**Digital micro servo for hobby models**

**Who it is for**
- Builders of model aircraft, small cars and desk robots. They need a small position servo that moves a control surface or joint to the angle a receiver commands.
- It must drop into existing frames and take existing horns.

**Volume and maker**
- 100,000 a year.
- We make small precision drive components. Our finest gear hob is module 0.3, and we don't wind motors.

**Performance at 6 V**
- Stall torque 3.5 kg cm (0.34 N m): 3.5 kg on a horn at 10 mm radius. The output must carry that side load.
- 60 degrees in 0.10 s without load.
- Lasting load 0.11 N m.
- 180 degrees of commanded travel. No valid command may drive the servo against a stop.

**Size and mass**
- Body below the mounting tabs: 23.2 x 12 mm in plan, at most 22 mm deep.
- At most 36 mm from the bottom to the tip of the output, and 36 mm across the tabs.
- At most 15 g without the lead and plug.

**Must fit**
- Frame: two 2 mm screws, 28.4 mm apart, on the long centre line.
- Horns: 20-tooth spline, 4.9 mm across, with an M2 screw on the axis.
- Receiver: 4.8 to 6 V, command pulses with neutral at 1.5 ms, and a three-way plug at 2.54 mm pitch for 0.64 mm square pins.
- The lead reaches a receiver 180 mm away and stands a tug in handling.

**Use and service**
- Dry use, outdoors and indoors. No protection against water is asked for.
- The owner can open it with a small screwdriver and change worn gears.
- The type name can be read with the servo mounted.

## Design

**What the ratio has to be**

Sixty degrees in 0.10 s is 100 rpm at the output. A flat-sided brushed motor of 10 x 8 x 12 mm is about the largest that can stand in a 12 mm body. In its usual winding it runs free at 26,500 rpm and stalls at 2.3 mN m and 1.4 A on 6 V. That speed allows a ratio of at most 265 with no time for run-up, which takes about 5 ms (4.4 g mm² of rotor x 2,775 rad/s / 2.3 mN m).

So I order the motor with 10% fewer turns, and it runs free at 26,500 / 0.9 = 29,400 rpm. Left to itself it would stall at 1.4 / 0.9² = 1.7 A with 11% more torque, which is too much for the output's ball bearing. The board therefore limits the current to 1.5 A, which leaves 2.3 x 0.9 x 1.5 / 1.4 = 2.22 mN m.

With 5 ms for run-up, 60 degrees in the other 95 ms is 105 rpm, so speed allows a ratio of at most 29,400 / 105 = 280. For torque I count on 90% per mesh, so about 65% over four, and 0.34 / (0.00222 x 0.65) asks for at least 236. I have to land between 236 and 280.

**Three axes in 23.2 mm**

The motor could lie flat under the gears and save some height, but then the finest mesh in the train must turn a right angle and be set axially. The 22 mm under the tabs doesn't force that on me, so the motor stands and all shafts are parallel.

The output sits 6 mm from one end, half the body's width, so that a full-width wheel fits. A fixed pin stands 6.1 mm behind it and the motor 5.6 mm behind that. The wheels alternate between the pin and the output axis, so four stages need only three axes. A gear room 10.54 mm wide leaves 0.73 mm of wall and takes wheels up to 10.2 mm.

**Teeth finer than the hob**

With our module 0.3 hob, 6.1 mm centres hold 40 teeth. Eight-tooth pinions have a root of 1.88 mm, which can't go round the 2 mm axle that the second gear runs on. That pinion needs about 11 teeth, and the train drops to 29:8 x 32:8 x 29:11 x 32:8, about 153 to 1. That is far too low.

So I mould the gears from metal powder, each compound gear in one piece, and choose the module freely:

- motor to first gear: 10 to 46, module 0.2, face 0.6 mm
- first to second: 11 to 51, module 0.2, face 0.8 mm
- second to third: 12 to 37, module 0.25, face 1.3 mm
- third to output: 8 to 32, module 0.3, face 2.2 mm

That makes 263 to 1. The output runs at 29,400 / 263 = 112 rpm and stalls at 2.22 mN m x 263 x 0.65 = 0.38 N m.

At 0.34 N m the last mesh carries 0.34 / 4.88 mm = 70 N along the pitch line, 75 N along the flank. On 2.2 mm of face, with a form factor near 0.35, the pinion's root sees about 325 MPa. Acetal teeth would strip, so the compound gears are 42CrMo4 at 48 HRC. The motor pinion is the same steel, left unhardened. The pin is a bought, hardened 1.2 mm one. Its sockets hold it over a 6.9 mm span, and 75 N as a point load 1.7 mm from the upper one gives 75 x 5.2 x 1.7 / 6.9 = 96 N mm, or about 570 MPa.

**Holding the output**

The output is one piece of 420 stainless steel, also moulded from powder: spline, wheel, axle and a tail for the position sensor. It is hardened, then ground on its journals and its flat. Stainless suits a spline that stands in the open air.

It runs in a 5 x 8 x 2 mm ball bearing in the top cover and a bronze bush in the deck, 8.45 mm apart. With 34 N on the spline's tip, the ball bearing takes 34 x 13.65 / 8.45 = 55 N from the horn and 44 N from the mesh, 99 N in all. A plain bush there would lose 0.15 x 99 N x 2.5 mm = 0.037 N m, most of my torque margin.

When horn and mesh pull opposite ways, the lower bush takes 53 N. That bends the 1.98 mm axle at its root with 53 x 3.8 = 201 N mm, or about 265 MPa.

A push on the spline goes through a shoulder into the bush. A pull goes through the ball bearing into the cover. The potentiometer sees neither, because its hollow rotor floats 0.15 mm sideways and 0.25 mm endways, while the output has only 0.15 mm of end play. A sprung flat in the rotor takes up the play on the tail.

A lug on the output meets the ends of a track in the cover 100 degrees each way, 10 degrees beyond the last command. The potentiometer covers 220 degrees, so it reads over the whole 200.

**The case**

Three mouldings in PA6-GF30 weigh 3.9 g. The same walls in aluminium would weigh 7.7 g and take the servo to about 17 g.

The middle case carries the lower seats of all three axes in one deck, so one tool sets the centres. The top cover holds the bearing, the upper end of the pin and the tabs. Ribs on the deck register it with 0.03 mm of play a side. The bottom cover encloses the board. All draft on the body lies inside 23.2 x 12 mm.

The gear room has round ends, which leaves solid corners for four 1.2 x 21 mm thread-forming screws. They enter from below and have about 3.3 mm of full thread in the top cover. Gluing the case would be simpler, but the owner has to get at the gears.

**Board and lead**

The board lies under the motor, with the motor's tags and the potentiometer's legs soldered straight into it, so no wires run between them. A controller times the pulse, reads the potentiometer and switches an H-bridge of four MOSFETs. It also measures the motor's current and holds it to 1.5 A, as a stall would otherwise draw 6 V / 3.5 ohm = 1.7 A.

The lead is a ribbon of three 1.1 mm cores. A tongue on the middle case presses it into a slot in the bottom cover, where 0.9 mm is left for it. Closing the case clamps the lead, with no extra piece.

I buy the motor, potentiometer, ball bearing, pin, screws, lead, plug, contacts and tie.

**Putting it together**

1. Press the bush into the deck, stand the pin in its socket and glue the potentiometer in from below.
2. Press the pinion onto the motor with the shaft's far end on an anvil. The motor needs an open rear bush for this, so that its end cap takes no load. Then it goes up into its pocket, pinion first through the 4 mm seat.
3. Solder in the board.
4. Stack the first, second and third gears, centre the potentiometer and thread the output down through the second gear. Grease the teeth and journals, and solder on the lead.
5. Slide on the top cover with its bearing, fit the bottom cover, drive the screws and stick on the label.

For service the four screws come out, the top cover lifts off and the four gears above the deck come out upward. The motor pinion stays on its motor, which is glued and soldered in.

**Check against the brief**

- Stall torque 0.34 N m: met by calculation, 0.38 N m at 65% efficiency with the current limited. It still holds at 58%.
- 0.10 s for 60 degrees: to be tested. With the usual winding it would take 0.099 s at free speed and 5 ms for run-up, 0.104 s in all. With 10% fewer turns it takes 0.099 x 0.9 + 0.005 = 0.094 s, which leaves 6 ms for friction in the gears and voltage lost in the lead.
- Side load: met. The bearing takes 99 N of its static 120 N, so a hard knock on the horn can dent it. Without the current limit the servo would stall at 2.56 mN m x 263 x 0.65 = 0.44 N m, and on the same horn the bearing would take 99 x 0.44 / 0.34 = 128 N, which is too much. With the current limited it takes 99 x 0.38 / 0.34 = 111 N. That rests on the 65%, so the stall torque has to be measured: it may not pass 0.34 x 120 / 99 = 0.41 N m. If it does, the board's current limit has to come down.
- Lasting 0.11 N m: to be tested. I expect about 0.67 A, so 1.6 W of heat in a 3 g motor.
- Travel: the mechanism has room for it, with 200 degrees between stops for the 180 commanded. Holding every valid pulse inside the 180 is up to the controller's firmware, so that is to be tested. At stall a stop face sees about 65 MPa. Running into it at full speed is to be tested.
- Body: met, 23.2 x 12 mm at its largest and 19.8 mm deep below the tabs.
- Height and tabs: met, 32 mm and 32.6 mm, where each may be 36 mm.
- Mass: met, about 13 g without lead and plug, against a limit of 15 g.
- Frame holes: the 28.4 mm pitch is met. Holes of 2 mm would have no clearance round a full-size 2 mm screw, so they are 2.2 mm, which leaves 0.1 mm all round. The fit is to be tested.
- Horn: M2 met, with 4 mm of thread on the axis. The spline tapers from 4.9 mm at its foot to about 4.84 at the tip, so the grip of horns is to be tested.
- Receiver: plug met, with three ways at 2.54 mm for 0.64 mm square pins. Supply met, as 4.8 V still leaves the board's 3.3 V regulator 1.5 V, and the motor is wound for 6 V. The response to the pulses also depends on the firmware and is to be tested. The lead is about 200 mm long from case to plug, so it reaches the receiver 180 mm away. Its hold under a tug is to be tested.
- Water: none asked for, and there are no seals.
- Volume: not shown. 100,000 servos a year need 500,000 gears moulded from powder, and who moulds them, in how many cavities, has to be worked out before release.
- Service: met for four of the five gears, but missed for the motor pinion, which the owner can't change. Each opening also wears the threads in the plastic. Question to the buyer: may a middle case complete with motor, pinion, board and lead be the spare for a worn pinion?
- Type name: the label lies on top beside the boss, in sight when the servo is mounted. The name isn't in the model yet. It is to be printed white on black in capitals 2 mm high, about the height of 8-point print. At 1.5 mm each, six of them take 9 mm of the label's 10 mm. How well it reads is to be tested.

Two weak spots remain. With 0.03 mm of backlash per mesh and 0.02 mm of play per bore, I estimate about 1 degree of free play at the horn. And the fine teeth leave little overlap when the moulded seats and the play open the centres. I estimate that about 9% of a lot may run rough in the second mesh, which the first lot has to show. That would be 9,000 servos a year, so it stays open: the 0.1 mm position tolerance of the seats or the teeth of that mesh must change, and the estimate be redone. There is no brake, so the servo holds its position only under power.

The model that follows doesn't have a spare for the motor pinion yet, nor a cure for the second mesh, nor the type name on its label. To be done next:

1. Get sample motors, time them in the servo and measure its stall torque, both with the current limited; this holds up release.
2. Settle the pinion spare with the buyer; this holds up release too.
3. Mend the second mesh, by its seats or its teeth, also before release.
4. Settle who moulds the gears, and in how many cavities, also before release.
5. Add the type name to the label.

design.py (build123d, millimetres) builds the pieces and their assembly, and ends with product, the parts list, where each made piece names the folder of its shop programs. Its other words: bodies: what moves as one, the first standing still; joins: how the copies of a body hold; joints: a tree, each at 0 in the pose drawn; stops: copies that meet at the end of a range; couples: gears, screws, belts and cables; cables: drawn only; order: each copy with the way it comes from, and how far; show: about six seconds of the product at work; stands: false if it is held, hung or bolted down; mounted: what a wall, door or bench holds; in_place: wound, tied or threaded where it sits; yearly: how many are made in a year; spec: the ratings, loads, sizes and flows of such a product; drives: what moves each axis; tools: tool points with their payload; tolerances: datums, sizes and fits that matter, by piece. Part 1 of 2:

FILE: design.py
"""Digital micro servo with metal gears: 23.2 x 12 x 29 mm, 13 g, 3.5 kg cm and 0.10 s for 60 degrees at 6 V."""
import math
from typing import NamedTuple

from build123d import *


# The servo's own frame: Z is the output axis, with 0 under the bottom cover; +Y points to the lead end.

# Case
CASE_W, CASE_L, CASE_R, LEAD_END_Y = 12, 23.2, 0.8, 6
CASE_Y = LEAD_END_Y - CASE_L / 2
LOWER_SEAM_Z, DECK_Z, SHOULDER_Z = 6, 18, 24.5
EDGE_R, SEAM_BREAK, ROOT_BLEND_R = 0.3, 0.1, 0.3
CHANNEL_W, CHANNEL_DEPTH = 4.6, 1.2
DRAFT = 0.5
SLOPE = math.tan(math.radians(DRAFT))
WALL, END_WALL, ROOM_R, FLOOR_R, LEAD_IN = 0.9, 0.8, 0.8, 0.3, 0.3
GEAR_ROOM_W, BOARD_ROOM_W = 10.54, 10.3
RIB_W, RIB_Y, REGISTER_H, REGISTER_PLAY, REGISTER_START = 0.9, -3.5, 0.9, 0.03, 2
ROOM_LEAD_Y = LEAD_END_Y - CHANNEL_DEPTH - END_WALL

# Mounting tabs: two slotted holes for 2 mm screws
TAB_Z, TAB_T, TAB_SPAN, TAB_R, TAB_EDGE_R = 19.8, 2.1, 32.6, 1.8, 0.2
TAB_HOLE_PITCH, TAB_HOLE_D, TAB_SLOT_W = 28.4, 2.2, 1
DIMPLE_AT, DIMPLE_D, DIMPLE_DEPTH = (-4.1, 7.6), 0.8, 0.15

# Boss of the top cover
BOSS_D, BOSS_Z, BOSS_EDGE_R = 11.7, 28, 0.4
RING_D, RING_Z, RING_EDGE_R = 9.6, 28.6, 0.2
LOBE_W, LOBE_BLEND_R = 5.4, 1
PIP_D, PIP_Z, SHAFT_HOLE_D = 3, 29, 5.3
LABEL_W, LABEL_L, LABEL_R, LABEL_T, LABEL_Y = 10, 5.8, 0.8, 0.1, -13.1

# Shafts
PIN_Y = -6.1
MOTOR_CENTRES = 5.6
SEAT_POSITION, END_POSITION, SEAT_BAND, SEAT_PLACE = 0.1, 0.11, (-0.05, 0.04), 0.05  # tolerances of the moulded seats
BORE_BAND, BORE_POSITION, GEAR_PLACE = (-0.01, 0.01), 0.04, 0.03  # tolerances of the running bores and their lengths
MOTOR_Y = PIN_Y - MOTOR_CENTRES
TRAVEL, OVERTRAVEL = 90, 10  # degrees each way from neutral that can be commanded, and from there on to the stop

# Case screws and their corners
SCREW_D, SCREW_L, SCREW_PITCH, SCREW_THREAD_L, SCREW_POINT_D, SCREW_POINT_L = 1.2, 21, 0.4, 6, 0.6, 0.6
SCREW_HEAD_D, SCREW_HEAD_H, SCREW_INSET = 2.2, 0.9, 1.3
CROSS_L, CROSS_W, CROSS_DEPTH = 1.2, 0.3, 0.6
SCREW_HOLE_D, PILOT_D, PILOT_L = 1.3, 1, 4.9
NOTCH_W, NOTCH_H = 2.6, 1.2
SCREWS = [(x * (CASE_W / 2 - SCREW_INSET), CASE_Y + y * (CASE_L / 2 - SCREW_INSET)) for y in (1, -1) for x in (1, -1)]


class Gear(NamedTuple):
    module: float
    teeth: int
    shift: float
    tip_d: float
    root_d: float
    thinning: float


def involute(angle):
    return math.tan(angle) - angle


def gear_pair(module, teeth, centres, shift, tips):
    """A pinion with that profile shift, and the wheel that meshes with it at those centres."""
    alpha = math.radians(PRESSURE_ANGLE)
    working = math.acos(module * sum(teeth) * math.cos(alpha) / (2 * centres))
    both_shifts = (involute(working) - involute(alpha)) * sum(teeth) / (2 * math.tan(alpha))
    return (Gear(module, teeth[0], shift, tips[0], 2 * (centres - ROOT_ROOM) - tips[1], BACKLASH / 3),
            Gear(module, teeth[1], both_shifts - shift, tips[1], 2 * (centres - ROOT_ROOM) - tips[0], 2 * BACKLASH / 3))


# Gear train: four spur stages, 263 to 1. The contact ratios are 1.3 to 1.5, and stay over 1 when the seats' position and all running play open the centres.
PRESSURE_ANGLE, BACKLASH, ROOT_ROOM, ROOT_ROUNDING = 20, 0.03, 0.08, 0.04
MOTOR_PINION, FIRST_WHEEL = gear_pair(0.2, (10, 46), MOTOR_CENTRES, 0.7, (2.6, 9.42))
FIRST_PINION, SECOND_WHEEL = gear_pair(0.2, (11, 51), -PIN_Y, 0.55, (2.8, 10.2))
SECOND_PINION, THIRD_WHEEL = gear_pair(0.25, (12, 37), -PIN_Y, 0.5, (3.74, 9.42))
THIRD_PINION, OUTPUT_WHEEL = gear_pair(0.3, (8, 32), -PIN_Y, 0.55, (3.24, 10.16))
FIRST_W, SECOND_W, THIRD_W, OUTPUT_W = 0.6, 0.8, 1.3, 2.2  # face widths
BORE_PLAY, TIP_ROOM, GEAR_BREAK, THRUST_LAND_H, END_PLAY = 0.02, 0.14, 0.1, 0.1, 0.05

# Heights of the gears as they stand on their seats; WHEEL_GAP is left over a wheel that has risen by all its end play
PIN_END_PLAY, SECOND_END_PLAY, OUTPUT_END_PLAY, WHEEL_GAP, CASE_GAP = 0.15, 0.1, 0.15, 0.2, 0.15
PIN_SEAT_Z = DECK_Z + CASE_GAP
BUSH_TOP_Z = PIN_SEAT_Z + FIRST_W + PIN_END_PLAY + WHEEL_GAP
THIRD_SEAT_Z = BUSH_TOP_Z + SECOND_W + SECOND_END_PLAY + OUTPUT_END_PLAY + WHEEL_GAP
OUTPUT_SEAT_Z = THIRD_SEAT_Z + THIRD_W + PIN_END_PLAY + WHEEL_GAP
CEILING_Z = OUTPUT_SEAT_Z + OUTPUT_W + OUTPUT_END_PLAY + CASE_GAP
FIRST_L, THIRD_L = THIRD_SEAT_Z - PIN_SEAT_Z, CEILING_Z - THIRD_SEAT_Z - PIN_END_PLAY
AXLE_L = OUTPUT_SEAT_Z - BUSH_TOP_Z
SECOND_L = AXLE_L - SECOND_END_PLAY
# The loose gears are drawn clear of their seats, and the output up against its ball bearing
FIRST_Z, SECOND_Z, THIRD_Z = PIN_SEAT_Z + END_PLAY, BUSH_TOP_Z + END_PLAY, THIRD_SEAT_Z + 2 * END_PLAY
OUTPUT_Z = OUTPUT_SEAT_Z + OUTPUT_END_PLAY
MOTOR_PINION_L, MOTOR_PINION_Z, MOTOR_PINION_PRESS = 1.8, 18.1, 0.015
PIN_D, PIN_L, PIN_Z, PIN_CHAMFER = 1.2, 12, 15.6, 0.1
PIN_BOSS_D, PIN_PLAY, PIN_END_ROOM = 2.9, 0.01, 0.4  # the pin is captive between two blind sockets

# Output: the 20-tooth spline of micro servo horns, tapped M2
SPLINE_TEETH, SPLINE_D, SPLINE_ROOT_D, SPLINE_LAND, SPLINE_CHAMFER, TIP_Z = 20, 4.9, 4.2, 0.14, 0.4, 32
HORN_THREAD_D, HORN_THREAD_PITCH, HORN_SINK_D = 2, 0.4, 2.6
HORN_THREAD_L, HORN_CORE_D, HORN_CORE_L, DRILL_POINT = 4, 1.6, 5, 118
COLLAR_D, LUG_W, LUG_GAP = 5.6, 1.6, 0.1
BEARING_BORE, BEARING_D, BEARING_W, BEARING_Z, BEARING_BREAK = 5, 8, 2, 25.8, 0.1  # MR85
INNER_RING_D, OUTER_RING_BORE, BALL_D, BALLS, BALL_PLAY = 5.8, 7.2, 1, 11, 0.02
SEAT_PRESS, JOURNAL_PLAY, RING_RELIEF = 0.04, 0.01, 0.1
TRACK_Z = BEARING_Z - LUG_GAP + WHEEL_GAP

# Under its wheel the output is the second gear's axle, stands on the bush with a shoulder, and turns the potentiometer by a flat
AXLE_D, AXLE_ROOT_R, TAIL_D, TAIL_Z, TAIL_CHAMFER = 2, 0.15, 1.5, 12.8, 0.2
TAIL_OVER_FLAT, TAIL_FLAT_L, TAIL_FLAT_PLACE = 1.1, 2.8, 0.01  # the flat is ground
TAIL_FLAT_Y = TAIL_OVER_FLAT - TAIL_D / 2
OUTPUT_BUSH_D, OUTPUT_BUSH_SEAT_L, OUTPUT_BUSH_PRESS, BUSH_NECK_D, BUSH_LAND_L, BUSH_RELIEF_D = 4.5, 1.8, 0.05, 2.5, 1.5, 1.8
OUTPUT_BUSH_Z = DECK_Z - OUTPUT_BUSH_SEAT_L
OUTPUT_BUSH_L = BUSH_TOP_Z - OUTPUT_BUSH_Z

# Motor: flat-sided M10 can
MOTOR_D, MOTOR_FLATS, MOTOR_L, MOTOR_CAP_L, MOTOR_PLAY = 10, 8, 12, 1.8, 0.14
MOTOR_Z = DECK_Z - WALL
MOTOR_BUSH_D, MOTOR_BUSH_H, BUSH_PLAY, MOTOR_TAIL_D, MOTOR_TAIL_H = 4, 0.8, 0.02, 2.6, 0.9
MOTOR_SHAFT_D, MOTOR_SHAFT_L, MOTOR_SHAFT_PLAY = 1, 2.9, 0.01
MOTOR_SHAFT_PROUD = 0.2  # the shaft's far end stands out of the rear bush
ARMATURE_D, ARMATURE_L, COMMUTATOR_D, AIR_GAP, CAN_T = 6.4, 9.5, 1.8, 0.2, 0.5
TAG_X, TAG_W, TAG_T, TAG_L = 3.3, 1, 0.2, 1.6
SUPPLY_VOLTS, SUPPLY_AMPS, MOTOR_OHMS = 6, 1.5, 3.5
MOTOR_ROOM_END_Y = MOTOR_Y - MOTOR_FLATS / 2 - (BOARD_ROOM_W - MOTOR_D) / 2

# Potentiometer: its hollow rotor floats in the body, so that it takes neither thrust nor side load from the output
POT_W, POT_BACK_Y, POT_H, POT_FLOOR, POT_PLAY = 8.5, -4.4, 3.2, 0.8, 0.1
POT_Z = OUTPUT_BUSH_Z - WALL
HUB_D, WIPER_D, ROTOR_SIDE_FLOAT, ROTOR_END_FLOAT = 3.4, 6.4, 0.15, 0.25
SPRING_L, SPRING_T, SPRING_SET = 2.2, 0.25, 0.02  # the sprung flat of the rotor's hole
LEG_PITCH, LEG_Y, LEG_W, LEG_T, LEG_PROUD = 2.5, -3.4, 0.5, 0.3, 0.6

# Lead and board
CORE_D, LEAD_Z = 1.1, 3.55
LEAD_SLOT_W, LEAD_PINCH_H, TONGUE_PLAY = 3 * CORE_D + 0.1, 0.9, 0.2
BOARD_Z = LEAD_Z + CORE_D / 2
BOARD_T, BOARD_W, BOARD_Y0, BOARD_Y1 = 0.8, 9.8, -15.4, 3.7
BOARD_TAIL_HOLE_D, TAG_HOLE_D, LEG_HOLE_D, LEAD_PAD_Y = 2.9, 1.2, 0.8, 2.2
LEDGE_X, LEDGE_Y, LEDGE_PLAY = 4.3, (-13.4, 1.2), 0.15

# Plug: JR receiver type, three ways at 2.54 mm for 0.64 mm square pins
PLUG_W, PLUG_T, PLUG_L, PLUG_PITCH = 7.9, 2.6, 14.2, 2.54
PLUG_KEY = 0.4
GRIP_L, GRIP_PROUD = 5, 0.3
WINDOW_Z0, WINDOW_Z1, WINDOW_SINK, LATCH_W, LATCH_Z1 = 5.6, 10.9, 0.15, 1.3, 8.4
CAVITY_W, CAVITY_T, CAVITY_L, PIN_HOLE, BARB_L, BARB_H = 1.8, 1.6, 13.5, 0.9, 1.2, 0.5
SOCKET_W, SOCKET_Z0, STRIP_T, LEAF_W, LEAF_Z0, LEAF_L = 1.5, 8.5, 0.15, 0.9, 10, 2
CRIMP_Z0, CRIMP_L, WIRE_CRIMP_Z0, WIRE_CRIMP_D = 0.8, 1.8, 3.6, 1

# Twist tie
TIE_W, TIE_T, TIE_WIRE_D, TIE_ACROSS, TIE_DEEP, TIE_R = 3.5, 0.1, 0.45, 4.4, 7, 1.4
TWIST_L, TWIST_TURN, TIP_W, TIP_L = 1.2, 270, 1, 1.8
FLAP_X, FLAP_W, FLAP_L, FLAP_LEAN = 2, 2, 3.6, 10

TILT = 13.7
TAB_END_Y = CASE_Y - TAB_SPAN / 2
POSE = Pos(0, 0, -TAB_END_Y * math.cos(math.radians(TILT)) - TAB_Z * math.sin(math.radians(TILT))) * Rot(90 - TILT, 0, 0)
HANK = Pos(26.5, -12.5, 0) * Rot(0, 0, 38) * Rot(68, 0, 0)
PLUG_PLACE = HANK * Pos(4.7, 29.8, 0) * Rot(0, 0, -5.5) * Rot(-90, 0, 0) * Rot(0, 0, -22)
TIE_PLACE = HANK * Pos(3.3, 20.5, -1.1) * Rot(0, 0, -8) * Rot(-90, 0, 0)
# The middle core's way through the hank: across, up, toward the front, and the ribbon's twist
LEAD_WAY = [
    (-13.5, 34.4, -12.4, 85), (-11.8, 38.6, -10.5, 115), (-9, 41.8, -7.6, 145), (-5, 43.3, -4.4, 175), (-1.2, 41.2, -0.7, 205),
    (1.2, 36.3, 2.3, 245), (2.3, 30.5, 3.1, 280), (2.8, 25.3, 1.8, 305), (2.5, 20.6, 0.9, 320), (0.7, 15.7, 1, 320),
    (-1.9, 10.8, 0.9, 315), (-3.4, 6, 0.9, 320), (-2.8, 2.4, 1, 330), (-0.3, 0.7, 1.1, 355), (2.5, 1.9, 1, 372),
    (3.7, 5.8, 0.8, 376), (3.7, 11.9, 0.4, 376), (3.8, 16.6, 0, 380), (4.4, 20.4, -0.2, 385), (5.7, 25.1, -1, 385),
    (8.9, 30.4, -2.2, 380), (11.6, 35.4, -2.6, 380), (12.8, 40.3, -2.9, 375), (11.7, 44.5, -3.3, 370), (8.4, 46.3, -3.6, 365),
    (4.8, 45, -3.9, 365), (3.4, 41, -4.2, 360), (3.3, 33.9, -4.2, 335), (3.5, 26.8, -3.7, 315), (2.9, 20.6, -3.1, 325),
    (2.3, 15.1, -3, 340), (1.9, 9.7, -2.5, 355), (1.5, 5.4, -1.9, 355), (-0.5, 2.6, -1, 360), (-2.3, 5.9, -0.7, 380),
    (-1.3, 9.8, -0.6, 390), (1.4, 14.8, -0.4, 390), (3.3, 20.5, -0.3, 385), (4.1, 24.5, 0.1, 405),
]

UP = (Align.CENTER, Align.CENTER, Align.MIN)
DOWN = (Align.CENTER, Align.CENTER, Align.MAX)
AHEAD = (Align.CENTER, Align.MIN)
BEHIND = (Align.CENTER, Align.MAX)


def level(z):
    return Plane.XY.offset(z)


def polar(r, angle):
    return r * math.cos(angle), r * math.sin(angle)


def half_tooth(gear, r):
    """Half the angle that a tooth takes at radius r; radial under the base circle."""
    alpha, pitch_r = math.radians(PRESSURE_ANGLE), gear.module * gear.teeth / 2
    thickness = gear.module * (math.pi / 2 + 2 * gear.shift * math.tan(alpha)) - gear.thinning
    roll = math.acos(min(1, pitch_r * math.cos(alpha) / r))
    return thickness / (2 * pitch_r) + involute(alpha) - involute(roll)


def gear_outline(gear):
    """Involute teeth with rounded roots, the first centred on +X."""
    root_r, tip_r, step = gear.root_d / 2, gear.tip_d / 2, 2 * math.pi / gear.teeth
    foot_r, base_r = root_r + ROOT_ROUNDING, gear.module * gear.teeth / 2 * math.cos(math.radians(PRESSURE_ANGLE))
    start_r = max(foot_r, base_r)
    radii = [start_r + (tip_r - start_r) * (k / 4) ** 1.5 for k in range(5)]
    top, foot = half_tooth(gear, tip_r), half_tooth(gear, foot_r)
    with BuildLine(mode=Mode.PRIVATE) as tooth:
        for side in (-1, 1):
            flank = [polar(r, side * half_tooth(gear, r)) for r in radii]
            Spline(flank)
            if base_r > foot_r:
                Line(polar(foot_r, side * foot), flank[0])
        ThreePointArc(polar(tip_r, -top), (tip_r, 0), polar(tip_r, top))
        ThreePointArc(polar(foot_r, foot), polar(root_r, step / 2), polar(foot_r, step - foot))
    with BuildSketch(mode=Mode.PRIVATE) as outline:
        make_face([edge.rotate(Axis.Z, 360 * k / gear.teeth) for k in range(gear.teeth) for edge in tooth.edges()])
    return outline.sketch


def spline_corners():
    step, root_r, tip_r = 2 * math.pi / SPLINE_TEETH, SPLINE_ROOT_D / 2, SPLINE_D / 2
    foot, top = (step - SPLINE_LAND / root_r) / 2, SPLINE_LAND / tip_r / 2
    tooth = [(root_r, -foot), (tip_r, -top), (tip_r, top), (root_r, foot)]
    return [polar(r, k * step + angle) for k in range(SPLINE_TEETH) for r, angle in tooth]


def case_plan(z):
    with BuildSketch(level(z), mode=Mode.PRIVATE) as plan:
        with Locations((0, CASE_Y)):
            RectangleRounded(CASE_W, CASE_L, CASE_R)
    return plan.sketch


def room_plan(z, width, end_y):
    """Round about the output axis, round about the motor, and cut flat at end_y."""
    with BuildSketch(level(z), mode=Mode.PRIVATE) as plan:
        with Locations((0, MOTOR_Y / 2)):
            SlotCenterToCenter(-MOTOR_Y, width, rotation=90)
        with Locations((0, end_y)):
            Rectangle(CASE_W, CASE_L, align=BEHIND, mode=Mode.SUBTRACT)
    return plan.sketch


def gear_room_plan(z, width):
    with BuildSketch(level(z), mode=Mode.PRIVATE) as plan:
        with Locations((0, CASE_Y)):
            SlotCenterToCenter(-2 * CASE_Y, width, rotation=90)
    return plan.sketch


def guide_plan(z, inner_r, width):
    """Four ribs that guide the potentiometer: two in the corners, two on the side walls."""
    with BuildSketch(level(z), mode=Mode.PRIVATE) as plan:
        with PolarLocations(inner_r, 2, 40, 200):
            Rectangle(2 * RIB_W, width, align=(Align.MIN, Align.CENTER))
        with Locations((0, RIB_Y)):
            with PolarLocations(inner_r, 2):
                Rectangle(2 * RIB_W, width, align=(Align.MIN, Align.CENTER))
    return plan.sketch


def motor_plan(z):
    with BuildSketch(level(z), mode=Mode.PRIVATE) as plan:
        Circle(MOTOR_D / 2)
        Rectangle(MOTOR_D, MOTOR_FLATS, mode=Mode.INTERSECT)
    return plan.sketch


def make_top_cover():
    well_d = OUTPUT_WHEEL.tip_d + 2 * TIP_ROOM
    seat_r, seat_z = (BEARING_D - SEAT_PRESS) / 2, BEARING_Z + BEARING_W
    with BuildPart() as cover:
        # Tabs
        with BuildSketch(level(TAB_Z)):
            with Locations((0, CASE_Y)):
                RectangleRounded(CASE_W, TAB_SPAN, TAB_R)
        extrude(amount=TAB_T, taper=DRAFT)
        fillet(cover.edges().group_by(Axis.Z)[-1], TAB_EDGE_R)
        # Gear house and skirt
        extrude(case_plan(TAB_Z), amount=SHOULDER_Z - TAB_Z, taper=DRAFT)
        fillet(cover.edges().group_by(Axis.Z)[-1], EDGE_R / 2)
        with BuildSketch(Plane.YZ):
            with Locations((CASE_Y, TAB_Z + TAB_T)):
                Rectangle(CASE_L + 2 * (ROOT_BLEND_R - SLOPE * TAB_T), 2 * ROOT_BLEND_R)
                with Locations((0, ROOT_BLEND_R)):
                    with GridLocations(CASE_L + 2 * ROOT_BLEND_R, 0, 2, 1):
                        Circle(ROOT_BLEND_R, mode=Mode.SUBTRACT)
        extrude(amount=CASE_W / 2 - CASE_R / 2, both=True)
        extrude(case_plan(TAB_Z), amount=DECK_Z - TAB_Z)
        chamfer(cover.edges().group_by(Axis.Z)[0], SEAM_BREAK)
        # Output boss with the lobe of the gear pin, ring and pip
        with BuildSketch(level(SHOULDER_Z - EDGE_R)) as boss:
            Circle(BOSS_D / 2)
            with Locations((0, PIN_Y / 2)):
                SlotCenterToCenter(-PIN_Y, LOBE_W, rotation=90)
            fillet(boss.vertices().filter_by_position(Axis.Y, PIN_Y, PIN_Y / 2, inclusive=(False, False)).group_by(Axis.Y)[-1], LOBE_BLEND_R)
        extrude(amount=BOSS_Z - SHOULDER_Z + EDGE_R, taper=DRAFT)
        fillet(cover.edges().group_by(Axis.Z)[-1], BOSS_EDGE_R)
        with Locations((0, 0, BOSS_Z)):
            Cylinder(RING_D / 2, RING_Z - BOSS_Z, align=UP)
        fillet(cover.edges().group_by(Axis.Z)[-1], RING_EDGE_R)
        with Locations((0, PIN_Y, BOSS_Z)):
            Cylinder(PIP_D / 2, PIP_Z - BOSS_Z, align=UP)
        fillet(cover.edges().group_by(Axis.Z)[-1], EDGE_R)
        # Slotted mounting holes and the dimple
        with BuildSketch(level(TAB_Z)):
            with Locations((0, CASE_Y)):
                with GridLocations(0, TAB_HOLE_PITCH, 1, 2):
                    Circle(TAB_HOLE_D / 2)
                with GridLocations(0, TAB_SPAN, 1, 2):
                    Rectangle(TAB_SLOT_W, TAB_SPAN - TAB_HOLE_PITCH)
        extrude(amount=TAB_T, mode=Mode.SUBTRACT)
        with Locations((*DIMPLE_AT, TAB_Z + TAB_T)):
            Cone(DIMPLE_D / 2 - DIMPLE_DEPTH, DIMPLE_D / 2, DIMPLE_DEPTH, align=DOWN, mode=Mode.SUBTRACT)
        # Gear room, and the wells of the output gear and the third pinion
        with BuildPart(mode=Mode.SUBTRACT) as room:
            extrude(gear_room_plan(DECK_Z, GEAR_ROOM_W), amount=SHOULDER_Z - WALL - DECK_Z, taper=DRAFT)
            fillet(room.edges().group_by(Axis.Z)[-1], FLOOR_R)
        with BuildSketch(level(SHOULDER_Z - WALL - FLOOR_R)):
            Circle(well_d / 2)
            with Locations((0, PIN_Y)):
                Circle(THIRD_PINION.tip_d / 2 + TIP_ROOM)
        extrude(amount=CEILING_Z - SHOULDER_Z + WALL + FLOOR_R, mode=Mode.SUBTRACT)
        # Track of the stop lug; its ends are the stops
        with BuildSketch(level(CEILING_Z)):
            Circle(well_d / 2)
            with BuildSketch(mode=Mode.SUBTRACT):
                Rectangle(CASE_W, CASE_W, align=BEHIND)
                for side in (-1, 1):
                    with Locations(Rot(0, 0, side * OVERTRAVEL) * Pos(0, -LUG_W / 2)):
                        Rectangle(2 * CASE_W, CASE_W, align=BEHIND, mode=Mode.INTERSECT)
        track = extrude(amount=TRACK_Z - CEILING_Z, mode=Mode.SUBTRACT)
        # Bearing seat with its lead-in, relieved over the inner ring, and the shaft's hole
        with BuildPart(mode=Mode.SUBTRACT):
            with Locations((0, 0, TRACK_Z)):
                Cone(seat_r + LEAD_IN / 2, seat_r, LEAD_IN, align=UP)
            extrude(track.faces().sort_by(Axis.Z)[-1], amount=LEAD_IN, mode=Mode.INTERSECT)
        with Locations((0, 0, CEILING_Z)):
            Cone(seat_r + LEAD_IN / 2, seat_r, LEAD_IN, align=UP, mode=Mode.SUBTRACT)
            Cylinder(seat_r, seat_z - CEILING_Z, align=UP, mode=Mode.SUBTRACT)
            Cylinder(OUTER_RING_BORE / 2, seat_z + RING_RELIEF - CEILING_Z, align=UP, mode=Mode.SUBTRACT)
            Cylinder(SHAFT_HOLE_D / 2, PIP_Z - CEILING_Z, align=UP, mode=Mode.SUBTRACT)
        # Socket of the gear pin, whose lead-in leaves a thrust face for the third gear's land, and the screws' pilot holes
        with Locations((0, PIN_Y, CEILING_Z)):
            Cylinder((PIN_D + PIN_PLAY) / 2, PIN_Z + PIN_L + PIN_END_ROOM - CEILING_Z, align=UP, mode=Mode.SUBTRACT)
            Cone(PIN_D / 2 + LEAD_IN / 2, PIN_D / 2, LEAD_IN, align=UP, mode=Mode.SUBTRACT)
        with Locations(*[(x, y, DECK_Z) for x, y in SCREWS]):
            Cylinder(PILOT_D / 2, PILOT_L, align=UP, mode=Mode.SUBTRACT)
            Cone(SCREW_HOLE_D / 2, PILOT_D / 2, LEAD_IN, align=UP, mode=Mode.SUBTRACT)
    return cover.part


def make_middle_case():
    height, depth = DECK_Z - LOWER_SEAM_Z, MOTOR_Z - LOWER_SEAM_Z
    flare = SLOPE * depth
    pocket_w, pocket_flats = MOTOR_D + MOTOR_PLAY + 2 * flare, MOTOR_FLATS + MOTOR_PLAY + 2 * flare
    guide_r, tongue_w, seat_r = (POT_W + POT_PLAY) / 2 + flare, LEAD_SLOT_W - TONGUE_PLAY, (MOTOR_BUSH_D + BUSH_PLAY) / 2
    with BuildPart() as case:
        extrude(case_plan(LOWER_SEAM_Z), amount=height, taper=DRAFT)
        chamfer(case.edges().filter_by(Plane.XY), SEAM_BREAK)
        # Ribs on the deck that register the top cover at both ends
        with BuildSketch(level(DECK_Z)):
            add(gear_room_plan(0, GEAR_ROOM_W - 2 * REGISTER_PLAY))
            add(gear_room_plan(0, GEAR_ROOM_W - 2 * RIB_W), mode=Mode.SUBTRACT)
            with Locations((0, CASE_Y)):
                Rectangle(CASE_W, 2 * (REGISTER_START - CASE_Y), mode=Mode.SUBTRACT)
        extrude(amount=REGISTER_H)
        chamfer(case.edges().group_by(Axis.Z)[-1], LEAD_IN / 2)
        # Motor pocket and potentiometer room, with the partition between them
        with BuildSketch(level(LOWER_SEAM_Z)) as rooms:
            add(room_plan(0, pocket_w, MOTOR_Y - pocket_flats / 2))
            with Locations((0, MOTOR_Y + pocket_flats / 2)):
                Rectangle(CASE_W, WALL - flare, align=AHEAD, mode=Mode.SUBTRACT)
            fillet(rooms.vertices().filter_by_position(Axis.Y, MOTOR_Y + WALL, RIB_Y), ROOM_R)
        extrude(amount=depth, taper=DRAFT, mode=Mode.SUBTRACT)
        fillet(case.edges().filter_by_position(Axis.Z, MOTOR_Z - FLOOR_R, MOTOR_Z + FLOOR_R), FLOOR_R)
        # Four guide ribs and the lead's pad
        with BuildSketch(level(MOTOR_Z)):
            add(guide_plan(0, guide_r - flare, RIB_W + 2 * flare))
            with Locations((0, ROOM_LEAD_Y - flare)):
                Rectangle(tongue_w + 2 * flare, CASE_W, align=AHEAD)
            add(room_plan(0, pocket_w + WALL, MOTOR_Y), mode=Mode.INTERSECT)
        extrude(amount=-depth, taper=DRAFT)
        # The guide ribs run on as registers of the bottom cover, and the pad as a tongue that pinches the lead
        with BuildSketch(level(LOWER_SEAM_Z)):
            add(guide_plan(0, guide_r, RIB_W))
            add(room_plan(0, BOARD_ROOM_W - 2 * REGISTER_PLAY, MOTOR_ROOM_END_Y), mode=Mode.INTERSECT)
        extrude(amount=-REGISTER_H)
        with Locations((0, ROOM_LEAD_Y + END_WALL / 2, LOWER_SEAM_Z)):
            Box(tongue_w, END_WALL, LOWER_SEAM_Z - LEAD_Z - LEAD_PINCH_H / 2, align=DOWN)
        chamfer(case.edges().group_by(Axis.Z)[0].filter_by(Axis.X), LEAD_IN / 2)
        # Rib on the partition that guides the potentiometer's back
        with BuildSketch(level(MOTOR_Z)):
            with Locations((0, POT_BACK_Y - POT_PLAY / 2)):
                Rectangle(RIB_W, POT_BACK_Y - PIN_Y + WALL, align=BEHIND)
        extrude(amount=POT_Z - POT_H / 2 - MOTOR_Z, taper=DRAFT)
        # Boss and socket of the gear pin
        with Locations((0, PIN_Y, PIN_Z - WALL)):
            Cylinder(PIN_BOSS_D / 2, PIN_SEAT_Z - PIN_Z + WALL, align=UP)
        with Locations((0, PIN_Y, PIN_SEAT_Z)):
            CounterSinkHole((PIN_D + PIN_PLAY) / 2, PIN_D / 2 + LEAD_IN / 2, PIN_SEAT_Z - PIN_Z, 60)
        # Boss and seat of the output's bush; the potentiometer sits against the boss
        with Locations((0, 0, POT_Z)):
            Cylinder(OUTPUT_BUSH_D / 2 + WALL, MOTOR_Z - POT_Z, align=UP)
            Cylinder(AXLE_D / 2, WALL, align=UP, mode=Mode.SUBTRACT)
        with Locations((0, 0, DECK_Z)):
            CounterSinkHole((OUTPUT_BUSH_D - OUTPUT_BUSH_PRESS) / 2, (OUTPUT_BUSH_D + LEAD_IN / 2) / 2, OUTPUT_BUSH_SEAT_L, 60)
        # Seat of the motor's bush, and the screws' holes
        with Locations((0, MOTOR_Y, MOTOR_Z)):
            Cylinder(seat_r, WALL, align=UP, mode=Mode.SUBTRACT)
            Cone(seat_r + LEAD_IN / 2, seat_r, LEAD_IN, align=UP, mode=Mode.SUBTRACT)
        with Locations(*[(x, y, LOWER_SEAM_Z) for x, y in SCREWS]):
            Cylinder(SCREW_HOLE_D / 2, height, align=UP, mode=Mode.SUBTRACT)
    return case.part


def make_bottom_cover():
    with BuildPart() as cover:
        # Tray, with the lead's channel down its end
        with BuildSketch(level(LOWER_SEAM_Z)) as plan:
            add(case_plan(0))
            with Locations((0, LEAD_END_Y)):
                Rectangle(CHANNEL_W, 2 * CHANNEL_DEPTH, mode=Mode.SUBTRACT)
        extrude(amount=-LOWER_SEAM_Z, taper=DRAFT)
        fillet(cover.edges().group_by(Axis.Z)[0], EDGE_R)
        chamfer(cover.edges().group_by(Axis.Z)[-1], SEAM_BREAK)
        # Corners recessed for the screw heads
        with BuildSketch():
            with Locations((0, CASE_Y)):
                with GridLocations(CASE_W, CASE_L, 2, 2):
                    RectangleRounded(2 * NOTCH_W, 2 * NOTCH_W, NOTCH_W - SCREW_INSET)
        extrude(amount=NOTCH_H, mode=Mode.SUBTRACT)
        # Room of the board, stepped in over the recesses
        with BuildPart(mode=Mode.SUBTRACT) as room:
            with BuildSketch(level(LOWER_SEAM_Z)):
                add(room_plan(0, BOARD_ROOM_W, MOTOR_ROOM_END_Y))
                with Locations((0, ROOM_LEAD_Y)):
                    Rectangle(CASE_W, CASE_W, align=AHEAD, mode=Mode.SUBTRACT)
            extrude(amount=WALL - LOWER_SEAM_Z, taper=DRAFT)
            with Locations(*SCREWS):
                Cylinder(NOTCH_W - SCREW_INSET + WALL, NOTCH_H + WALL, align=UP, mode=Mode.SUBTRACT)
            fillet(room.edges().group_by(Axis.Z)[0], FLOOR_R)
        # Ledges under the board's edges
        with BuildSketch(level(WALL)):
            for y in LEDGE_Y:
                with Locations((0, y)):
                    with PolarLocations(LEDGE_X, 2):
                        Rectangle(RIB_W, RIB_W, align=(Align.MIN, Align.CENTER))
        extrude(amount=BOARD_Z - LEDGE_PLAY - WALL)
        # Slot of the lead, and the screws' holes
        with Locations((0, ROOM_LEAD_Y, LEAD_Z - LEAD_PINCH_H / 2)):
            Box(LEAD_SLOT_W, 4 * END_WALL, LOWER_SEAM_Z, align=UP, mode=Mode.SUBTRACT)
        with Locations(*[(x, y, NOTCH_H) for x, y in SCREWS]):
            Cylinder(SCREW_HOLE_D / 2, LOWER_SEAM_Z, align=UP, mode=Mode.SUBTRACT)
    return cover.part


def make_label():
    with BuildPart() as label:
        with BuildSketch():
            RectangleRounded(LABEL_W, LABEL_L, LABEL_R)
        extrude(amount=LABEL_T)
    return label.part


def output_blank(stock=0.0):
    """The output gear before its horn thread is cut, with stock for grinding on its three journals and its flat."""
    seat_z, spline_z, tip_z, tail_z = BEARING_Z - OUTPUT_Z, RING_Z - OUTPUT_Z, TIP_Z - OUTPUT_Z, TAIL_Z - OUTPUT_Z
    with BuildPart(mode=Mode.PRIVATE) as gear:
        extrude(gear_outline(OUTPUT_WHEEL).rotate(Axis.Z, -90), amount=OUTPUT_W)
        # Collar with the stop lug, and the journal that slides in the ball bearing
        with BuildSketch(level(OUTPUT_W)):
            Rectangle(LUG_W, OUTPUT_WHEEL.tip_d, align=AHEAD)
            Circle(OUTPUT_WHEEL.tip_d / 2, mode=Mode.INTERSECT)
        extrude(amount=seat_z - OUTPUT_W - LUG_GAP)
        with Locations((0, 0, OUTPUT_W)):
            Cylinder(COLLAR_D / 2, seat_z - OUTPUT_W, align=UP)
            Cylinder((BEARING_BORE - JOURNAL_PLAY) / 2 + stock, spline_z - OUTPUT_W, align=UP)
        chamfer(gear.edges().group_by(Axis.Z)[-1], LEAD_IN, LEAD_IN)
        # Spline with its chamfer
        with BuildSketch(level(spline_z - LEAD_IN)):
            Polygon(*spline_corners(), align=None)
        extrude(amount=tip_z - spline_z + LEAD_IN, taper=DRAFT)
        with BuildSketch(Plane.XZ):
            Polygon((SPLINE_D / 2 - SPLINE_CHAMFER, tip_z), (SPLINE_D / 2, tip_z - SPLINE_CHAMFER), (SPLINE_D / 2, tip_z), align=None)
        revolve(axis=Axis.Z, mode=Mode.SUBTRACT)
        # Axle of the second gear, and the tail with its flat
        Cylinder((AXLE_D - BORE_PLAY) / 2 + stock, AXLE_L, align=DOWN)
        fillet(gear.edges().filter_by_position(Axis.Z, -END_PLAY, END_PLAY).sort_by(SortBy.LENGTH)[-1], AXLE_ROOT_R)
        Cylinder((TAIL_D - BORE_PLAY) / 2 + stock, -tail_z, align=DOWN)
        with Locations((0, TAIL_FLAT_Y + stock, tail_z)):
            Box(AXLE_D, AXLE_D, TAIL_FLAT_L, align=(Align.CENTER, Align.MIN, Align.MIN), mode=Mode.SUBTRACT)
        chamfer(gear.edges().group_by(Axis.Z)[0], TAIL_CHAMFER)
    return gear.part


def make_output_gear():
    tip_z, point = TIP_Z - OUTPUT_Z, 1 / math.tan(math.radians(DRILL_POINT / 2))
    with BuildPart() as gear:
        add(output_blank())
        # Horn thread
        with Locations((0, 0, tip_z)):
            CounterSinkHole(HORN_THREAD_D / 2, HORN_SINK_D / 2, HORN_THREAD_L, 90)
            Cylinder(HORN_CORE_D / 2, HORN_CORE_L, align=DOWN, mode=Mode.SUBTRACT)
        with Locations((0, 0, tip_z - HORN_CORE_L)):
            Cone(0, HORN_CORE_D / 2, HORN_CORE_D / 2 * point, align=DOWN, mode=Mode.SUBTRACT)
    return gear.part


def make_output_bush():
    """The body is pressed into the deck; the neck rises past the first wheel and carries the output's shoulder and the second gear."""
    with BuildPart() as bush:
        Cylinder(OUTPUT_BUSH_D / 2, OUTPUT_BUSH_SEAT_L, align=UP)
        chamfer(bush.edges().group_by(Axis.Z)[0], LEAD_IN)
        Cylinder(BUSH_NECK_D / 2, OUTPUT_BUSH_L, align=UP)
        with Locations((0, 0, OUTPUT_BUSH_L)):
            CounterSinkHole(TAIL_D / 2, TAIL_D / 2 + END_PLAY, counter_sink_angle=90)
        Cylinder(BUSH_RELIEF_D / 2, OUTPUT_BUSH_L - BUSH_LAND_L, align=UP, mode=Mode.SUBTRACT)
    return bush.part


def compound_gear(wheel, width, pinion, length, bore, land_h=THRUST_LAND_H):
    """Wheel and pinion in one, standing on the wheel; a plain land keeps the pinion's teeth off the face above."""
    with BuildPart() as gear:
        extrude(gear_outline(wheel), amount=width)
        extrude(gear_outline(pinion), amount=length - land_h)
        if land_h:
            Cylinder(pinion.root_d / 2 - ROOT_ROUNDING, length, align=UP)
        with Locations((0, 0, length)):
            CounterSinkHole(bore / 2, bore / 2 + GEAR_BREAK, counter_sink_angle=90)
    return gear.part


def make_motor_pinion():
    bore = MOTOR_SHAFT_D - MOTOR_PINION_PRESS
    with BuildPart() as pinion:
        extrude(gear_outline(MOTOR_PINION), amount=MOTOR_PINION_L)
        with Locations((0, 0, MOTOR_PINION_L), Rot(180, 0, 0)):
            CounterSinkHole(bore / 2, bore / 2 + END_PLAY, counter_sink_angle=90)
    return pinion.part


def make_first_gear():
    return compound_gear(FIRST_WHEEL, FIRST_W, FIRST_PINION, FIRST_L, PIN_D + BORE_PLAY)


def make_second_gear():
    return compound_gear(SECOND_WHEEL, SECOND_W, SECOND_PINION, SECOND_L, AXLE_D, 0)


def make_third_gear():
    return compound_gear(THIRD_WHEEL, THIRD_W, THIRD_PINION, THIRD_L, PIN_D + BORE_PLAY)


def make_gear_pin():
    with BuildPart() as pin:
        Cylinder(PIN_D / 2, PIN_L, align=UP)
        chamfer(pin.edges().filter_by(GeomType.CIRCLE), PIN_CHAMFER)
    return pin.part


def bearing_ring(outer_d, bore):
    with BuildPart() as ring:
        Cylinder(outer_d / 2, BEARING_W, align=UP)
        Hole(bore / 2)
        chamfer(ring.edges().filter_by(GeomType.CIRCLE), BEARING_BREAK)
    return ring.part


def make_bearing_inner_ring():
    """The inner ring with its balls."""
    with BuildPart() as ring:
        add(bearing_ring(INNER_RING_D, BEARING_BORE))
        with Locations((0, 0, BEARING_W / 2)):
            with PolarLocations((BEARING_BORE + BEARING_D) / 4, BALLS):
                Sphere(BALL_D / 2, rotation=(0, 0, 90))
    return ring.part


def make_bearing_outer_ring():
    with BuildPart() as ring:
        add(bearing_ring(BEARING_D, OUTER_RING_BORE))
        with Locations((0, 0, BEARING_W / 2)):
            Torus((BEARING_BORE + BEARING_D) / 4, BALL_D / 2 + BALL_PLAY, mode=Mode.SUBTRACT)
    return ring.part


def make_motor():
    """Can with magnets and front bush; the front face is z = 0."""
    with BuildPart() as can:
        extrude(motor_plan(0), amount=MOTOR_CAP_L - MOTOR_L)
        fillet(can.edges().group_by(Axis.Z)[-1], CAN_T)
        Cylinder(MOTOR_BUSH_D / 2, MOTOR_BUSH_H, align=UP)
        chamfer(can.edges().group_by(Axis.Z)[-1], GEAR_BREAK)
        with Locations((0, 0, -CAN_T)):
            Cylinder(ARMATURE_D / 2 + AIR_GAP, MOTOR_L, align=DOWN, mode=Mode.SUBTRACT)
        Hole((MOTOR_SHAFT_D + MOTOR_SHAFT_PLAY) / 2)
    return can.part


def make_motor_end_cap():
    """Brush carrier with the open rear bush and two solder tags."""
    with BuildPart() as cap:
        extrude(motor_plan(-MOTOR_L), amount=MOTOR_CAP_L)
        with Locations((0, 0, -MOTOR_L)):
            Cylinder(MOTOR_TAIL_D / 2, MOTOR_TAIL_H, align=DOWN)
            with GridLocations(2 * TAG_X, 0, 2, 1):
                Box(TAG_T, TAG_W, TAG_L, align=DOWN)
        with Locations((0, 0, CAN_T - MOTOR_L)):
            Cylinder(ARMATURE_D / 2 + AIR_GAP, MOTOR_CAP_L, align=UP, mode=Mode.SUBTRACT)
        Hole((MOTOR_SHAFT_D + MOTOR_SHAFT_PLAY) / 2)
    return cap.part


def make_motor_rotor():
    """Shaft, wound armature and commutator."""
    with BuildPart() as rotor:
        with Locations((0, 0, MOTOR_SHAFT_L)):
            Cylinder(MOTOR_SHAFT_D / 2, MOTOR_SHAFT_L + MOTOR_L + MOTOR_TAIL_H + MOTOR_SHAFT_PROUD, align=DOWN)
        chamfer(rotor.edges().group_by(Axis.Z)[-1], GEAR_BREAK)
        with Locations((0, 0, -CAN_T - END_PLAY)):
            Cylinder(COMMUTATOR_D / 2, MOTOR_L - 2 * (CAN_T + END_PLAY), align=DOWN)
        with Locations((0, 0, -CAN_T - AIR_GAP)):
            Cylinder(ARMATURE_D / 2, ARMATURE_L, align=DOWN)
    return rotor.part


def make_potentiometer():
    """Body with three legs; the face against the deck's boss is z = 0."""
    with BuildPart() as pot:
        with BuildSketch():
            Circle(POT_W / 2)
            Rectangle(POT_W, -POT_BACK_Y, align=BEHIND)
            with Locations((0, ROOM_LEAD_Y - 2 * POT_PLAY)):
                Rectangle(POT_W, POT_W, align=AHEAD, mode=Mode.SUBTRACT)
        extrude(amount=-POT_H)
        chamfer(pot.edges().group_by(Axis.Z)[-1], LEAD_IN)
        with Locations((0, LEG_Y, -POT_H)):
            with GridLocations(LEG_PITCH, 0, 3, 1):
                Box(LEG_W, LEG_T, POT_Z - POT_H - BOARD_Z + LEG_PROUD, align=DOWN)
        with Locations((0, 0, -POT_FLOOR)):
            Cylinder(WIPER_D / 2 + ROTOR_SIDE_FLOAT, POT_H - 2 * POT_FLOOR, align=DOWN, mode=Mode.SUBTRACT)
        Hole(HUB_D / 2 + ROTOR_SIDE_FLOAT)
    return pot.part


def make_potentiometer_rotor():
    """Hub and wiper carrier. A slot behind the flat of its hole makes that flat a spring, which leaves no play on the tail."""
    flat_y = TAIL_FLAT_Y - SPRING_SET
    with BuildPart() as rotor:
        with Locations((0, 0, -POT_H / 2)):
            Cylinder(HUB_D / 2, POT_H - 2 * ROTOR_END_FLOAT)
            Cylinder(WIPER_D / 2, POT_H - 2 * (POT_FLOOR + ROTOR_END_FLOAT))
        with BuildSketch():
            Circle((TAIL_D - BORE_PLAY) / 2)
            with Locations((0, flat_y)):
                Rectangle(HUB_D, HUB_D, align=AHEAD, mode=Mode.SUBTRACT)
                with Locations((0, SPRING_T)):
                    SlotOverall(SPRING_L, SPRING_T, align=AHEAD)
        extrude(amount=-POT_H, mode=Mode.SUBTRACT)
    return rotor.part


def make_control_board():
    with BuildPart() as board:
        with BuildSketch():
            add(room_plan(0, BOARD_W, BOARD_Y0))
            with Locations((0, BOARD_Y1)):
                Rectangle(CASE_W, CASE_W, align=AHEAD, mode=Mode.SUBTRACT)
            with Locations((0, MOTOR_Y)):
                Circle(BOARD_TAIL_HOLE_D / 2, mode=Mode.SUBTRACT)
                with GridLocations(2 * TAG_X, 0, 2, 1):
                    Circle(TAG_HOLE_D / 2, mode=Mode.SUBTRACT)
            with Locations((0, LEG_Y)):
                with GridLocations(LEG_PITCH, 0, 3, 1):
                    Circle(LEG_HOLE_D / 2, mode=Mode.SUBTRACT)
        extrude(amount=BOARD_T)
    return board.part


def make_case_screw():
    with BuildPart() as screw:
        Cylinder(SCREW_HEAD_D / 2, SCREW_HEAD_H, align=UP)
        fillet(screw.edges().group_by(Axis.Z)[-1], SCREW_HEAD_H / 2)
        with BuildSketch(level(SCREW_HEAD_H)):
            Rectangle(CROSS_L, CROSS_W)
            Rectangle(CROSS_W, CROSS_L)
        extrude(amount=-CROSS_DEPTH, mode=Mode.SUBTRACT)
        Cylinder(SCREW_D / 2, SCREW_L - SCREW_POINT_L, align=DOWN)
        with Locations((0, 0, -SCREW_L)):
            Cone(SCREW_POINT_D / 2, SCREW_D / 2, SCREW_POINT_L, align=UP)
    return screw.part


def make_plug_housing():
    """The wires enter at z = 0; the latches lie on the -Y face, the keying chamfers opposite."""
    face_y = -PLUG_T / 2
    with BuildPart() as plug:
        with BuildSketch() as section:
            Rectangle(PLUG_W, PLUG_T)
            chamfer(section.vertices().group_by(Axis.Y)[-1], PLUG_KEY)
        extrude(amount=PLUG_L)
        chamfer(plug.edges().group_by(Axis.Z)[-1], LEAD_IN)
        with BuildSketch():
            with Locations((0, -PLUG_KEY / 2)):
                Rectangle(PLUG_W + 2 * GRIP_PROUD, PLUG_T - PLUG_KEY)
        extrude(amount=GRIP_L)
        with Locations((0, face_y, WINDOW_Z0)):
            Box(2 * PLUG_PITCH + CAVITY_W, 2 * WINDOW_SINK, WINDOW_Z1 - WINDOW_Z0, align=UP, mode=Mode.SUBTRACT)
        with GridLocations(PLUG_PITCH, 0, 3, 1):
            Box(CAVITY_W, CAVITY_T, CAVITY_L, align=UP, mode=Mode.SUBTRACT)
            Box(PIN_HOLE, PIN_HOLE, PLUG_L, align=UP, mode=Mode.SUBTRACT)
            with Locations((0, face_y, WINDOW_Z0)):
                Box(CAVITY_W, PLUG_T / 2, WINDOW_Z1 - WINDOW_Z0, align=UP, mode=Mode.SUBTRACT)
        # Latch fingers with their barbs
        for way in (-1, 0, 1):
            with BuildSketch(Plane.YZ.offset(way * PLUG_PITCH)):
                Polygon((face_y, WINDOW_Z0), (-CAVITY_T / 2, WINDOW_Z0), (-CAVITY_T / 2, LATCH_Z1 - BARB_L),
                        (BARB_H - CAVITY_T / 2, LATCH_Z1), (face_y + SEAM_BREAK, LATCH_Z1), align=None)
            extrude(amount=LATCH_W / 2, both=True)
    return plug.part


def make_plug_contact():
    """Socket with its spring leaf, spine and two crimps."""
    with BuildPart() as contact:
        with BuildSketch(level(SOCKET_Z0)):
            RectangleRounded(SOCKET_W, SOCKET_W, 2 * STRIP_T)
            Rectangle(SOCKET_W - 2 * STRIP_T, SOCKET_W - 2 * STRIP_T, mode=Mode.SUBTRACT)
        extrude(amount=CAVITY_L - SOCKET_Z0 - END_PLAY)
        with Locations((0, -SOCKET_W / 2, LEAF_Z0)):
            with GridLocations(SOCKET_W + LEAF_W, 0, 2, 1):
                Box(SOCKET_W, SOCKET_W, LEAF_L, align=UP, mode=Mode.SUBTRACT)
        with Locations((0, (SOCKET_W - STRIP_T) / 2, CRIMP_Z0)):
            Box(PIN_HOLE, STRIP_T, SOCKET_Z0 - CRIMP_Z0, align=UP)
        with BuildSketch(level(CRIMP_Z0)):
            Circle(SOCKET_W / 2 - END_PLAY / 2)
            Circle(CORE_D / 2, mode=Mode.SUBTRACT)
        extrude(amount=CRIMP_L)
        with Locations((0, (SOCKET_W - WIRE_CRIMP_D - STRIP_T) / 2, WIRE_CRIMP_Z0)):
            Cylinder(WIRE_CRIMP_D / 2, CRIMP_L, align=UP)
    return contact.part


def make_twist_tie():
    """Foil band on a wire, about Z. One end is twisted off to the side, the other hangs down behind."""
    root = Plane.YZ.offset(-(TIE_ACROSS + TIE_T) / 2).shift_origin((-(TIE_ACROSS + TIE_T) / 2, TIE_R - TIE_DEEP / 2, 0))
    with BuildPart() as tie:
        for width, thickness in ((TIE_W, TIE_T), (TIE_WIRE_D, TIE_WIRE_D / 2)):
            with BuildSketch():
                RectangleRounded(TIE_ACROSS + 2 * thickness, TIE_DEEP + 2 * thickness, TIE_R + thickness)
                RectangleRounded(TIE_ACROSS, TIE_DEEP, TIE_R, mode=Mode.SUBTRACT)
            extrude(amount=width / 2, both=True)
        with BuildSketch(root, mode=Mode.PRIVATE) as wires:
            SlotOverall(2 * TIE_WIRE_D, TIE_WIRE_D)
        add(Solid.extrude_linear_with_rotation(wires.sketch.face(), root.origin, (-TWIST_L, 0, 0), TWIST_TURN))
        with BuildSketch(Plane(root.origin - Vector(TWIST_L - TIE_T, 0, 0), x_dir=(1, 0, 0), z_dir=(0, -1, 0))):
            Polygon((0, 0), (TIP_W / 2, TIP_L / 2), (0, TIP_L), (-TIP_W / 2, TIP_L / 2), align=None)
        extrude(amount=TIE_T / 2, both=True)
        with Locations(Pos(FLAP_X, (TIE_DEEP + TIE_T) / 2, TIE_WIRE_D - TIE_W / 2) * Rot(0, -FLAP_LEAN, 0)):
            Box(FLAP_W + 2 * TIE_WIRE_D, TIE_T, FLAP_L, align=DOWN)
    return tie.part


def meshed(mate_angle, mate, gear, toward):
    """The angle at which gear meshes with its mate; toward is the direction from the mate to it."""
    return toward + 180 + (180 - (mate_angle - toward) * mate.teeth) / gear.teeth


THIRD_ANGLE = meshed(-90, OUTPUT_WHEEL, THIRD_PINION, -90)
SECOND_ANGLE = meshed(THIRD_ANGLE, THIRD_WHEEL, SECOND_PINION, 90)
FIRST_ANGLE = meshed(SECOND_ANGLE, SECOND_WHEEL, FIRST_PINION, -90)
MOTOR_ANGLE = meshed(FIRST_ANGLE, FIRST_WHEEL, MOTOR_PINION, -90)


def place(y, z, angle=0.0):
    return POSE * Pos(0, y, z) * Rot(0, 0, angle)


def at(x, y, z, frame=POSE):
    return [round(v, 4) for v in (frame * Pos(x, y, z)).position]


def way(x, y, z, frame=POSE):
    return [round(v, 6) for v in (frame * Pos(x, y, z)).position - frame.position]

def lead_core(side, colour):
    """One core of the ribbon, from its pad on the board to its contact; side is -1, 0 or 1."""
    middle = [Vector(at(0, LEAD_END_Y, LEAD_Z)), *(Vector(at(*row[:3], HANK)) for row in LEAD_WAY), Vector(at(0, 0, 0, PLUG_PLACE))]
    front = Vector(way(0, 0, 1, HANK))
    points = [Vector(at(side * CORE_D, LEAD_END_Y - CHANNEL_DEPTH, LEAD_Z))]
    for before, here, after, row in zip(middle, middle[1:], middle[2:], LEAD_WAY):
        along = (after - before).normalized()
        right = along.cross(front).normalized()
        across = right.cross(along) * math.cos(math.radians(row[3])) + right * math.sin(math.radians(row[3]))
        points.append(here + across * side * CORE_D)
    points.append(Vector(at(side * PLUG_PITCH, 0, 0, PLUG_PLACE)))
    bends = [["case", list(b), list(((b - a).normalized() + (c - b).normalized()).normalized())] for a, b, c in zip(points, points[1:], points[2:])]
    start = [["case", at(side * CORE_D, y, LEAD_Z), way(0, 1, 0)] for y in (LEAD_PAD_Y, LEAD_END_Y - CHANNEL_DEPTH)]
    end = [["case", at(side * PLUG_PITCH, 0, z, PLUG_PLACE), way(0, 0, 1, PLUG_PLACE)] for z in (0, WIRE_CRIMP_Z0)]
    return {"d": CORE_D, "finish": colour, "through": start + bends + end}


if __name__ == "__main__":
    screw, contact = make_case_screw(), make_plug_contact()
    assembly = Compound(children=[
        POSE * make_middle_case(),  # Middle case-1
        POSE * make_top_cover(),  # Top cover-1
        POSE * make_bottom_cover(),  # Bottom cover-1
        place(LABEL_Y, SHOULDER_Z) * make_label(),  # Label-1
        *[POSE * Pos(x, y, NOTCH_H) * Rot(180, 0, 0) * screw for x, y in SCREWS],  # Case screw
        place(0, OUTPUT_Z) * make_output_gear(),  # Output gear-1
        place(0, BEARING_Z) * make_bearing_inner_ring(),  # Bearing inner ring-1
        place(0, BEARING_Z) * make_bearing_outer_ring(),  # Bearing outer ring-1
        place(PIN_Y, PIN_Z) * make_gear_pin(),  # Gear pin-1
        place(0, OUTPUT_BUSH_Z) * make_output_bush(),  # Output bush-1
        place(PIN_Y, THIRD_Z, THIRD_ANGLE) * make_third_gear(),  # Third gear-1
        place(0, SECOND_Z, SECOND_ANGLE) * make_second_gear(),  # Second gear-1
        place(PIN_Y, FIRST_Z, FIRST_ANGLE) * make_first_gear(),  # First gear-1
        place(MOTOR_Y, MOTOR_PINION_Z, MOTOR_ANGLE) * make_motor_pinion(),  # Motor pinion-1
        place(MOTOR_Y, MOTOR_Z) * make_motor(),  # Motor-1
        place(MOTOR_Y, MOTOR_Z) * make_motor_end_cap(),  # Motor end cap-1
        place(MOTOR_Y, MOTOR_Z) * make_motor_rotor(),  # Motor rotor-1
        place(0, POT_Z) * make_potentiometer(),  # Potentiometer-1
        place(0, POT_Z) * make_potentiometer_rotor(),  # Potentiometer rotor-1
        place(0, BOARD_Z) * make_control_board(),  # Control board-1
        PLUG_PLACE * make_plug_housing(),  # Plug housing-1
        *[PLUG_PLACE * Pos(side * PLUG_PITCH, 0, 0) * contact for side in (-1, 0, 1)],  # Plug contact
        TIE_PLACE * make_twist_tie(),  # Twist tie-1
    ])

AXIS, UNDER = way(0, 0, 1), way(0, 0, -1)
CASE_PLASTIC = {"material": "PA6-GF30", "finish": "#262324 plastic"}
GEAR_STEEL = {"material": "alloy steel 42CrMo4", "finish": "steel"}
MOTOR = "brushed DC motor M10, 10 x 8 x 12, 6 V 1.7 A stalled, 29400 rpm, 2.56 mN m, shaft through the end cap"
POTENTIOMETER = "servo potentiometer 5 kohm, 220 degrees, floating hollow rotor with a sprung flat for a 1.5 D shaft"
BEARING = "ball bearing MR85 5x8x2"
STALL_TORQUE = 0.34


def stage(follows, drive, wheel_gear, pinion_gear, between):
    return {"follows": follows, "drive": drive, "ratio": -wheel_gear.teeth / pinion_gear.teeth, "between": between}


def running_bore(outer_d, length, face_r):
    """Tolerances of a piece that stands on one end face and carries the next on the other. Its bore is reamed in a nest that centres its outside."""
    return {"datums": [[face_r, 0, 0], [outer_d / 2, 0, FIRST_W - GEAR_BREAK]],
            "features": [{"at": [0, 0, length - LEAD_IN], "size": BORE_BAND, "position": BORE_POSITION}, {"at": [face_r, 0, length], "place": GEAR_PLACE}]}


product = {
    "name": "Digital micro servo with metal gears",
    "yearly": 100000,
    "pieces": {
        "Top cover": {"folder": "top_cover", **CASE_PLASTIC},
        "Middle case": {"folder": "middle_case", **CASE_PLASTIC},
        "Bottom cover": {"folder": "bottom_cover", **CASE_PLASTIC},
        "Label": {"folder": "label", "material": "PET", "finish": "#111111 plastic"},
        "Output gear": {"folder": "output_gear", "material": "stainless steel 420", "finish": "stainless steel",
                        "threads": [{"male": False, "d": HORN_THREAD_D, "pitch": HORN_THREAD_PITCH, "from": [0, 0, TIP_Z - OUTPUT_Z], "to": [0, 0, TIP_Z - OUTPUT_Z - HORN_THREAD_L]}]},
        # Teeth this fine are moulded from powder, each compound gear in one piece, instead of hobbed
        "Third gear": {"folder": "third_gear", **GEAR_STEEL},
        "Second gear": {"folder": "second_gear", **GEAR_STEEL},
        "First gear": {"folder": "first_gear", **GEAR_STEEL},
        "Motor pinion": {"folder": "motor_pinion", **GEAR_STEEL},
        "Output bush": {"folder": "output_bush", "material": "phosphor bronze", "finish": "bronze"},
        "Control board": {"folder": "control_board", "material": "FR4", "finish": "green plastic"},
        "Case screw": {"bought": "thread-forming screw for plastics 1.2x21, pan head, cross recess", "material": "steel", "finish": "nickel", "grams": 0.2,
                       "threads": [{"male": True, "d": SCREW_D, "pitch": -SCREW_PITCH, "from": [0, 0, SCREW_THREAD_L - SCREW_L], "to": [0, 0, -SCREW_L]}]},
        "Gear pin": {"bought": "hardened and ground pin 1.2x12", "material": "bearing steel 100Cr6", "finish": "steel", "grams": 0.1},
        "Bearing inner ring": {"bought": BEARING, "material": "bearing steel 100Cr6", "finish": "steel", "grams": 0.12},
        "Bearing outer ring": {"bought": BEARING, "material": "bearing steel 100Cr6", "finish": "steel", "grams": 0.13},
        "Motor": {"bought": MOTOR, "material": "steel", "finish": "zinc steel", "grams": 2.1},
        "Motor end cap": {"bought": MOTOR, "material": "PA6-GF30", "finish": "black plastic", "grams": 0.15},
        "Motor rotor": {"bought": MOTOR, "material": "steel", "finish": "copper", "grams": 0.95},
        "Potentiometer": {"bought": POTENTIOMETER, "material": "PBT-GF30", "finish": "#7fc860 plastic", "grams": 0.3},
        "Potentiometer rotor": {"bought": POTENTIOMETER, "material": "acetal (POM)", "finish": "black plastic", "grams": 0.07},
        "Plug housing": {"bought": "JR servo plug housing, 3 ways, 2.54 mm", "material": "PA6", "finish": "#48484a plastic", "grams": 0.2},
        "Plug contact": {"bought": "crimp socket contact 2.54 mm, gold plated, 3 A", "material": "phosphor bronze", "finish": "gold", "grams": 0.06},
        "Twist tie": {"bought": "twist tie 3.5 x 30, gold foil on wire", "material": "PET", "finish": "gold", "grams": 0.05},
    },
    "bodies": {
        "case": ["Middle case-1"],
        "output": ["Output gear-1", "Bearing inner ring-1", "Potentiometer rotor-1"],
        "third gear": ["Third gear-1"],
        "second gear": ["Second gear-1"],
        "first gear": ["First gear-1"],
        "rotor": ["Motor rotor-1", "Motor pinion-1"],
    },
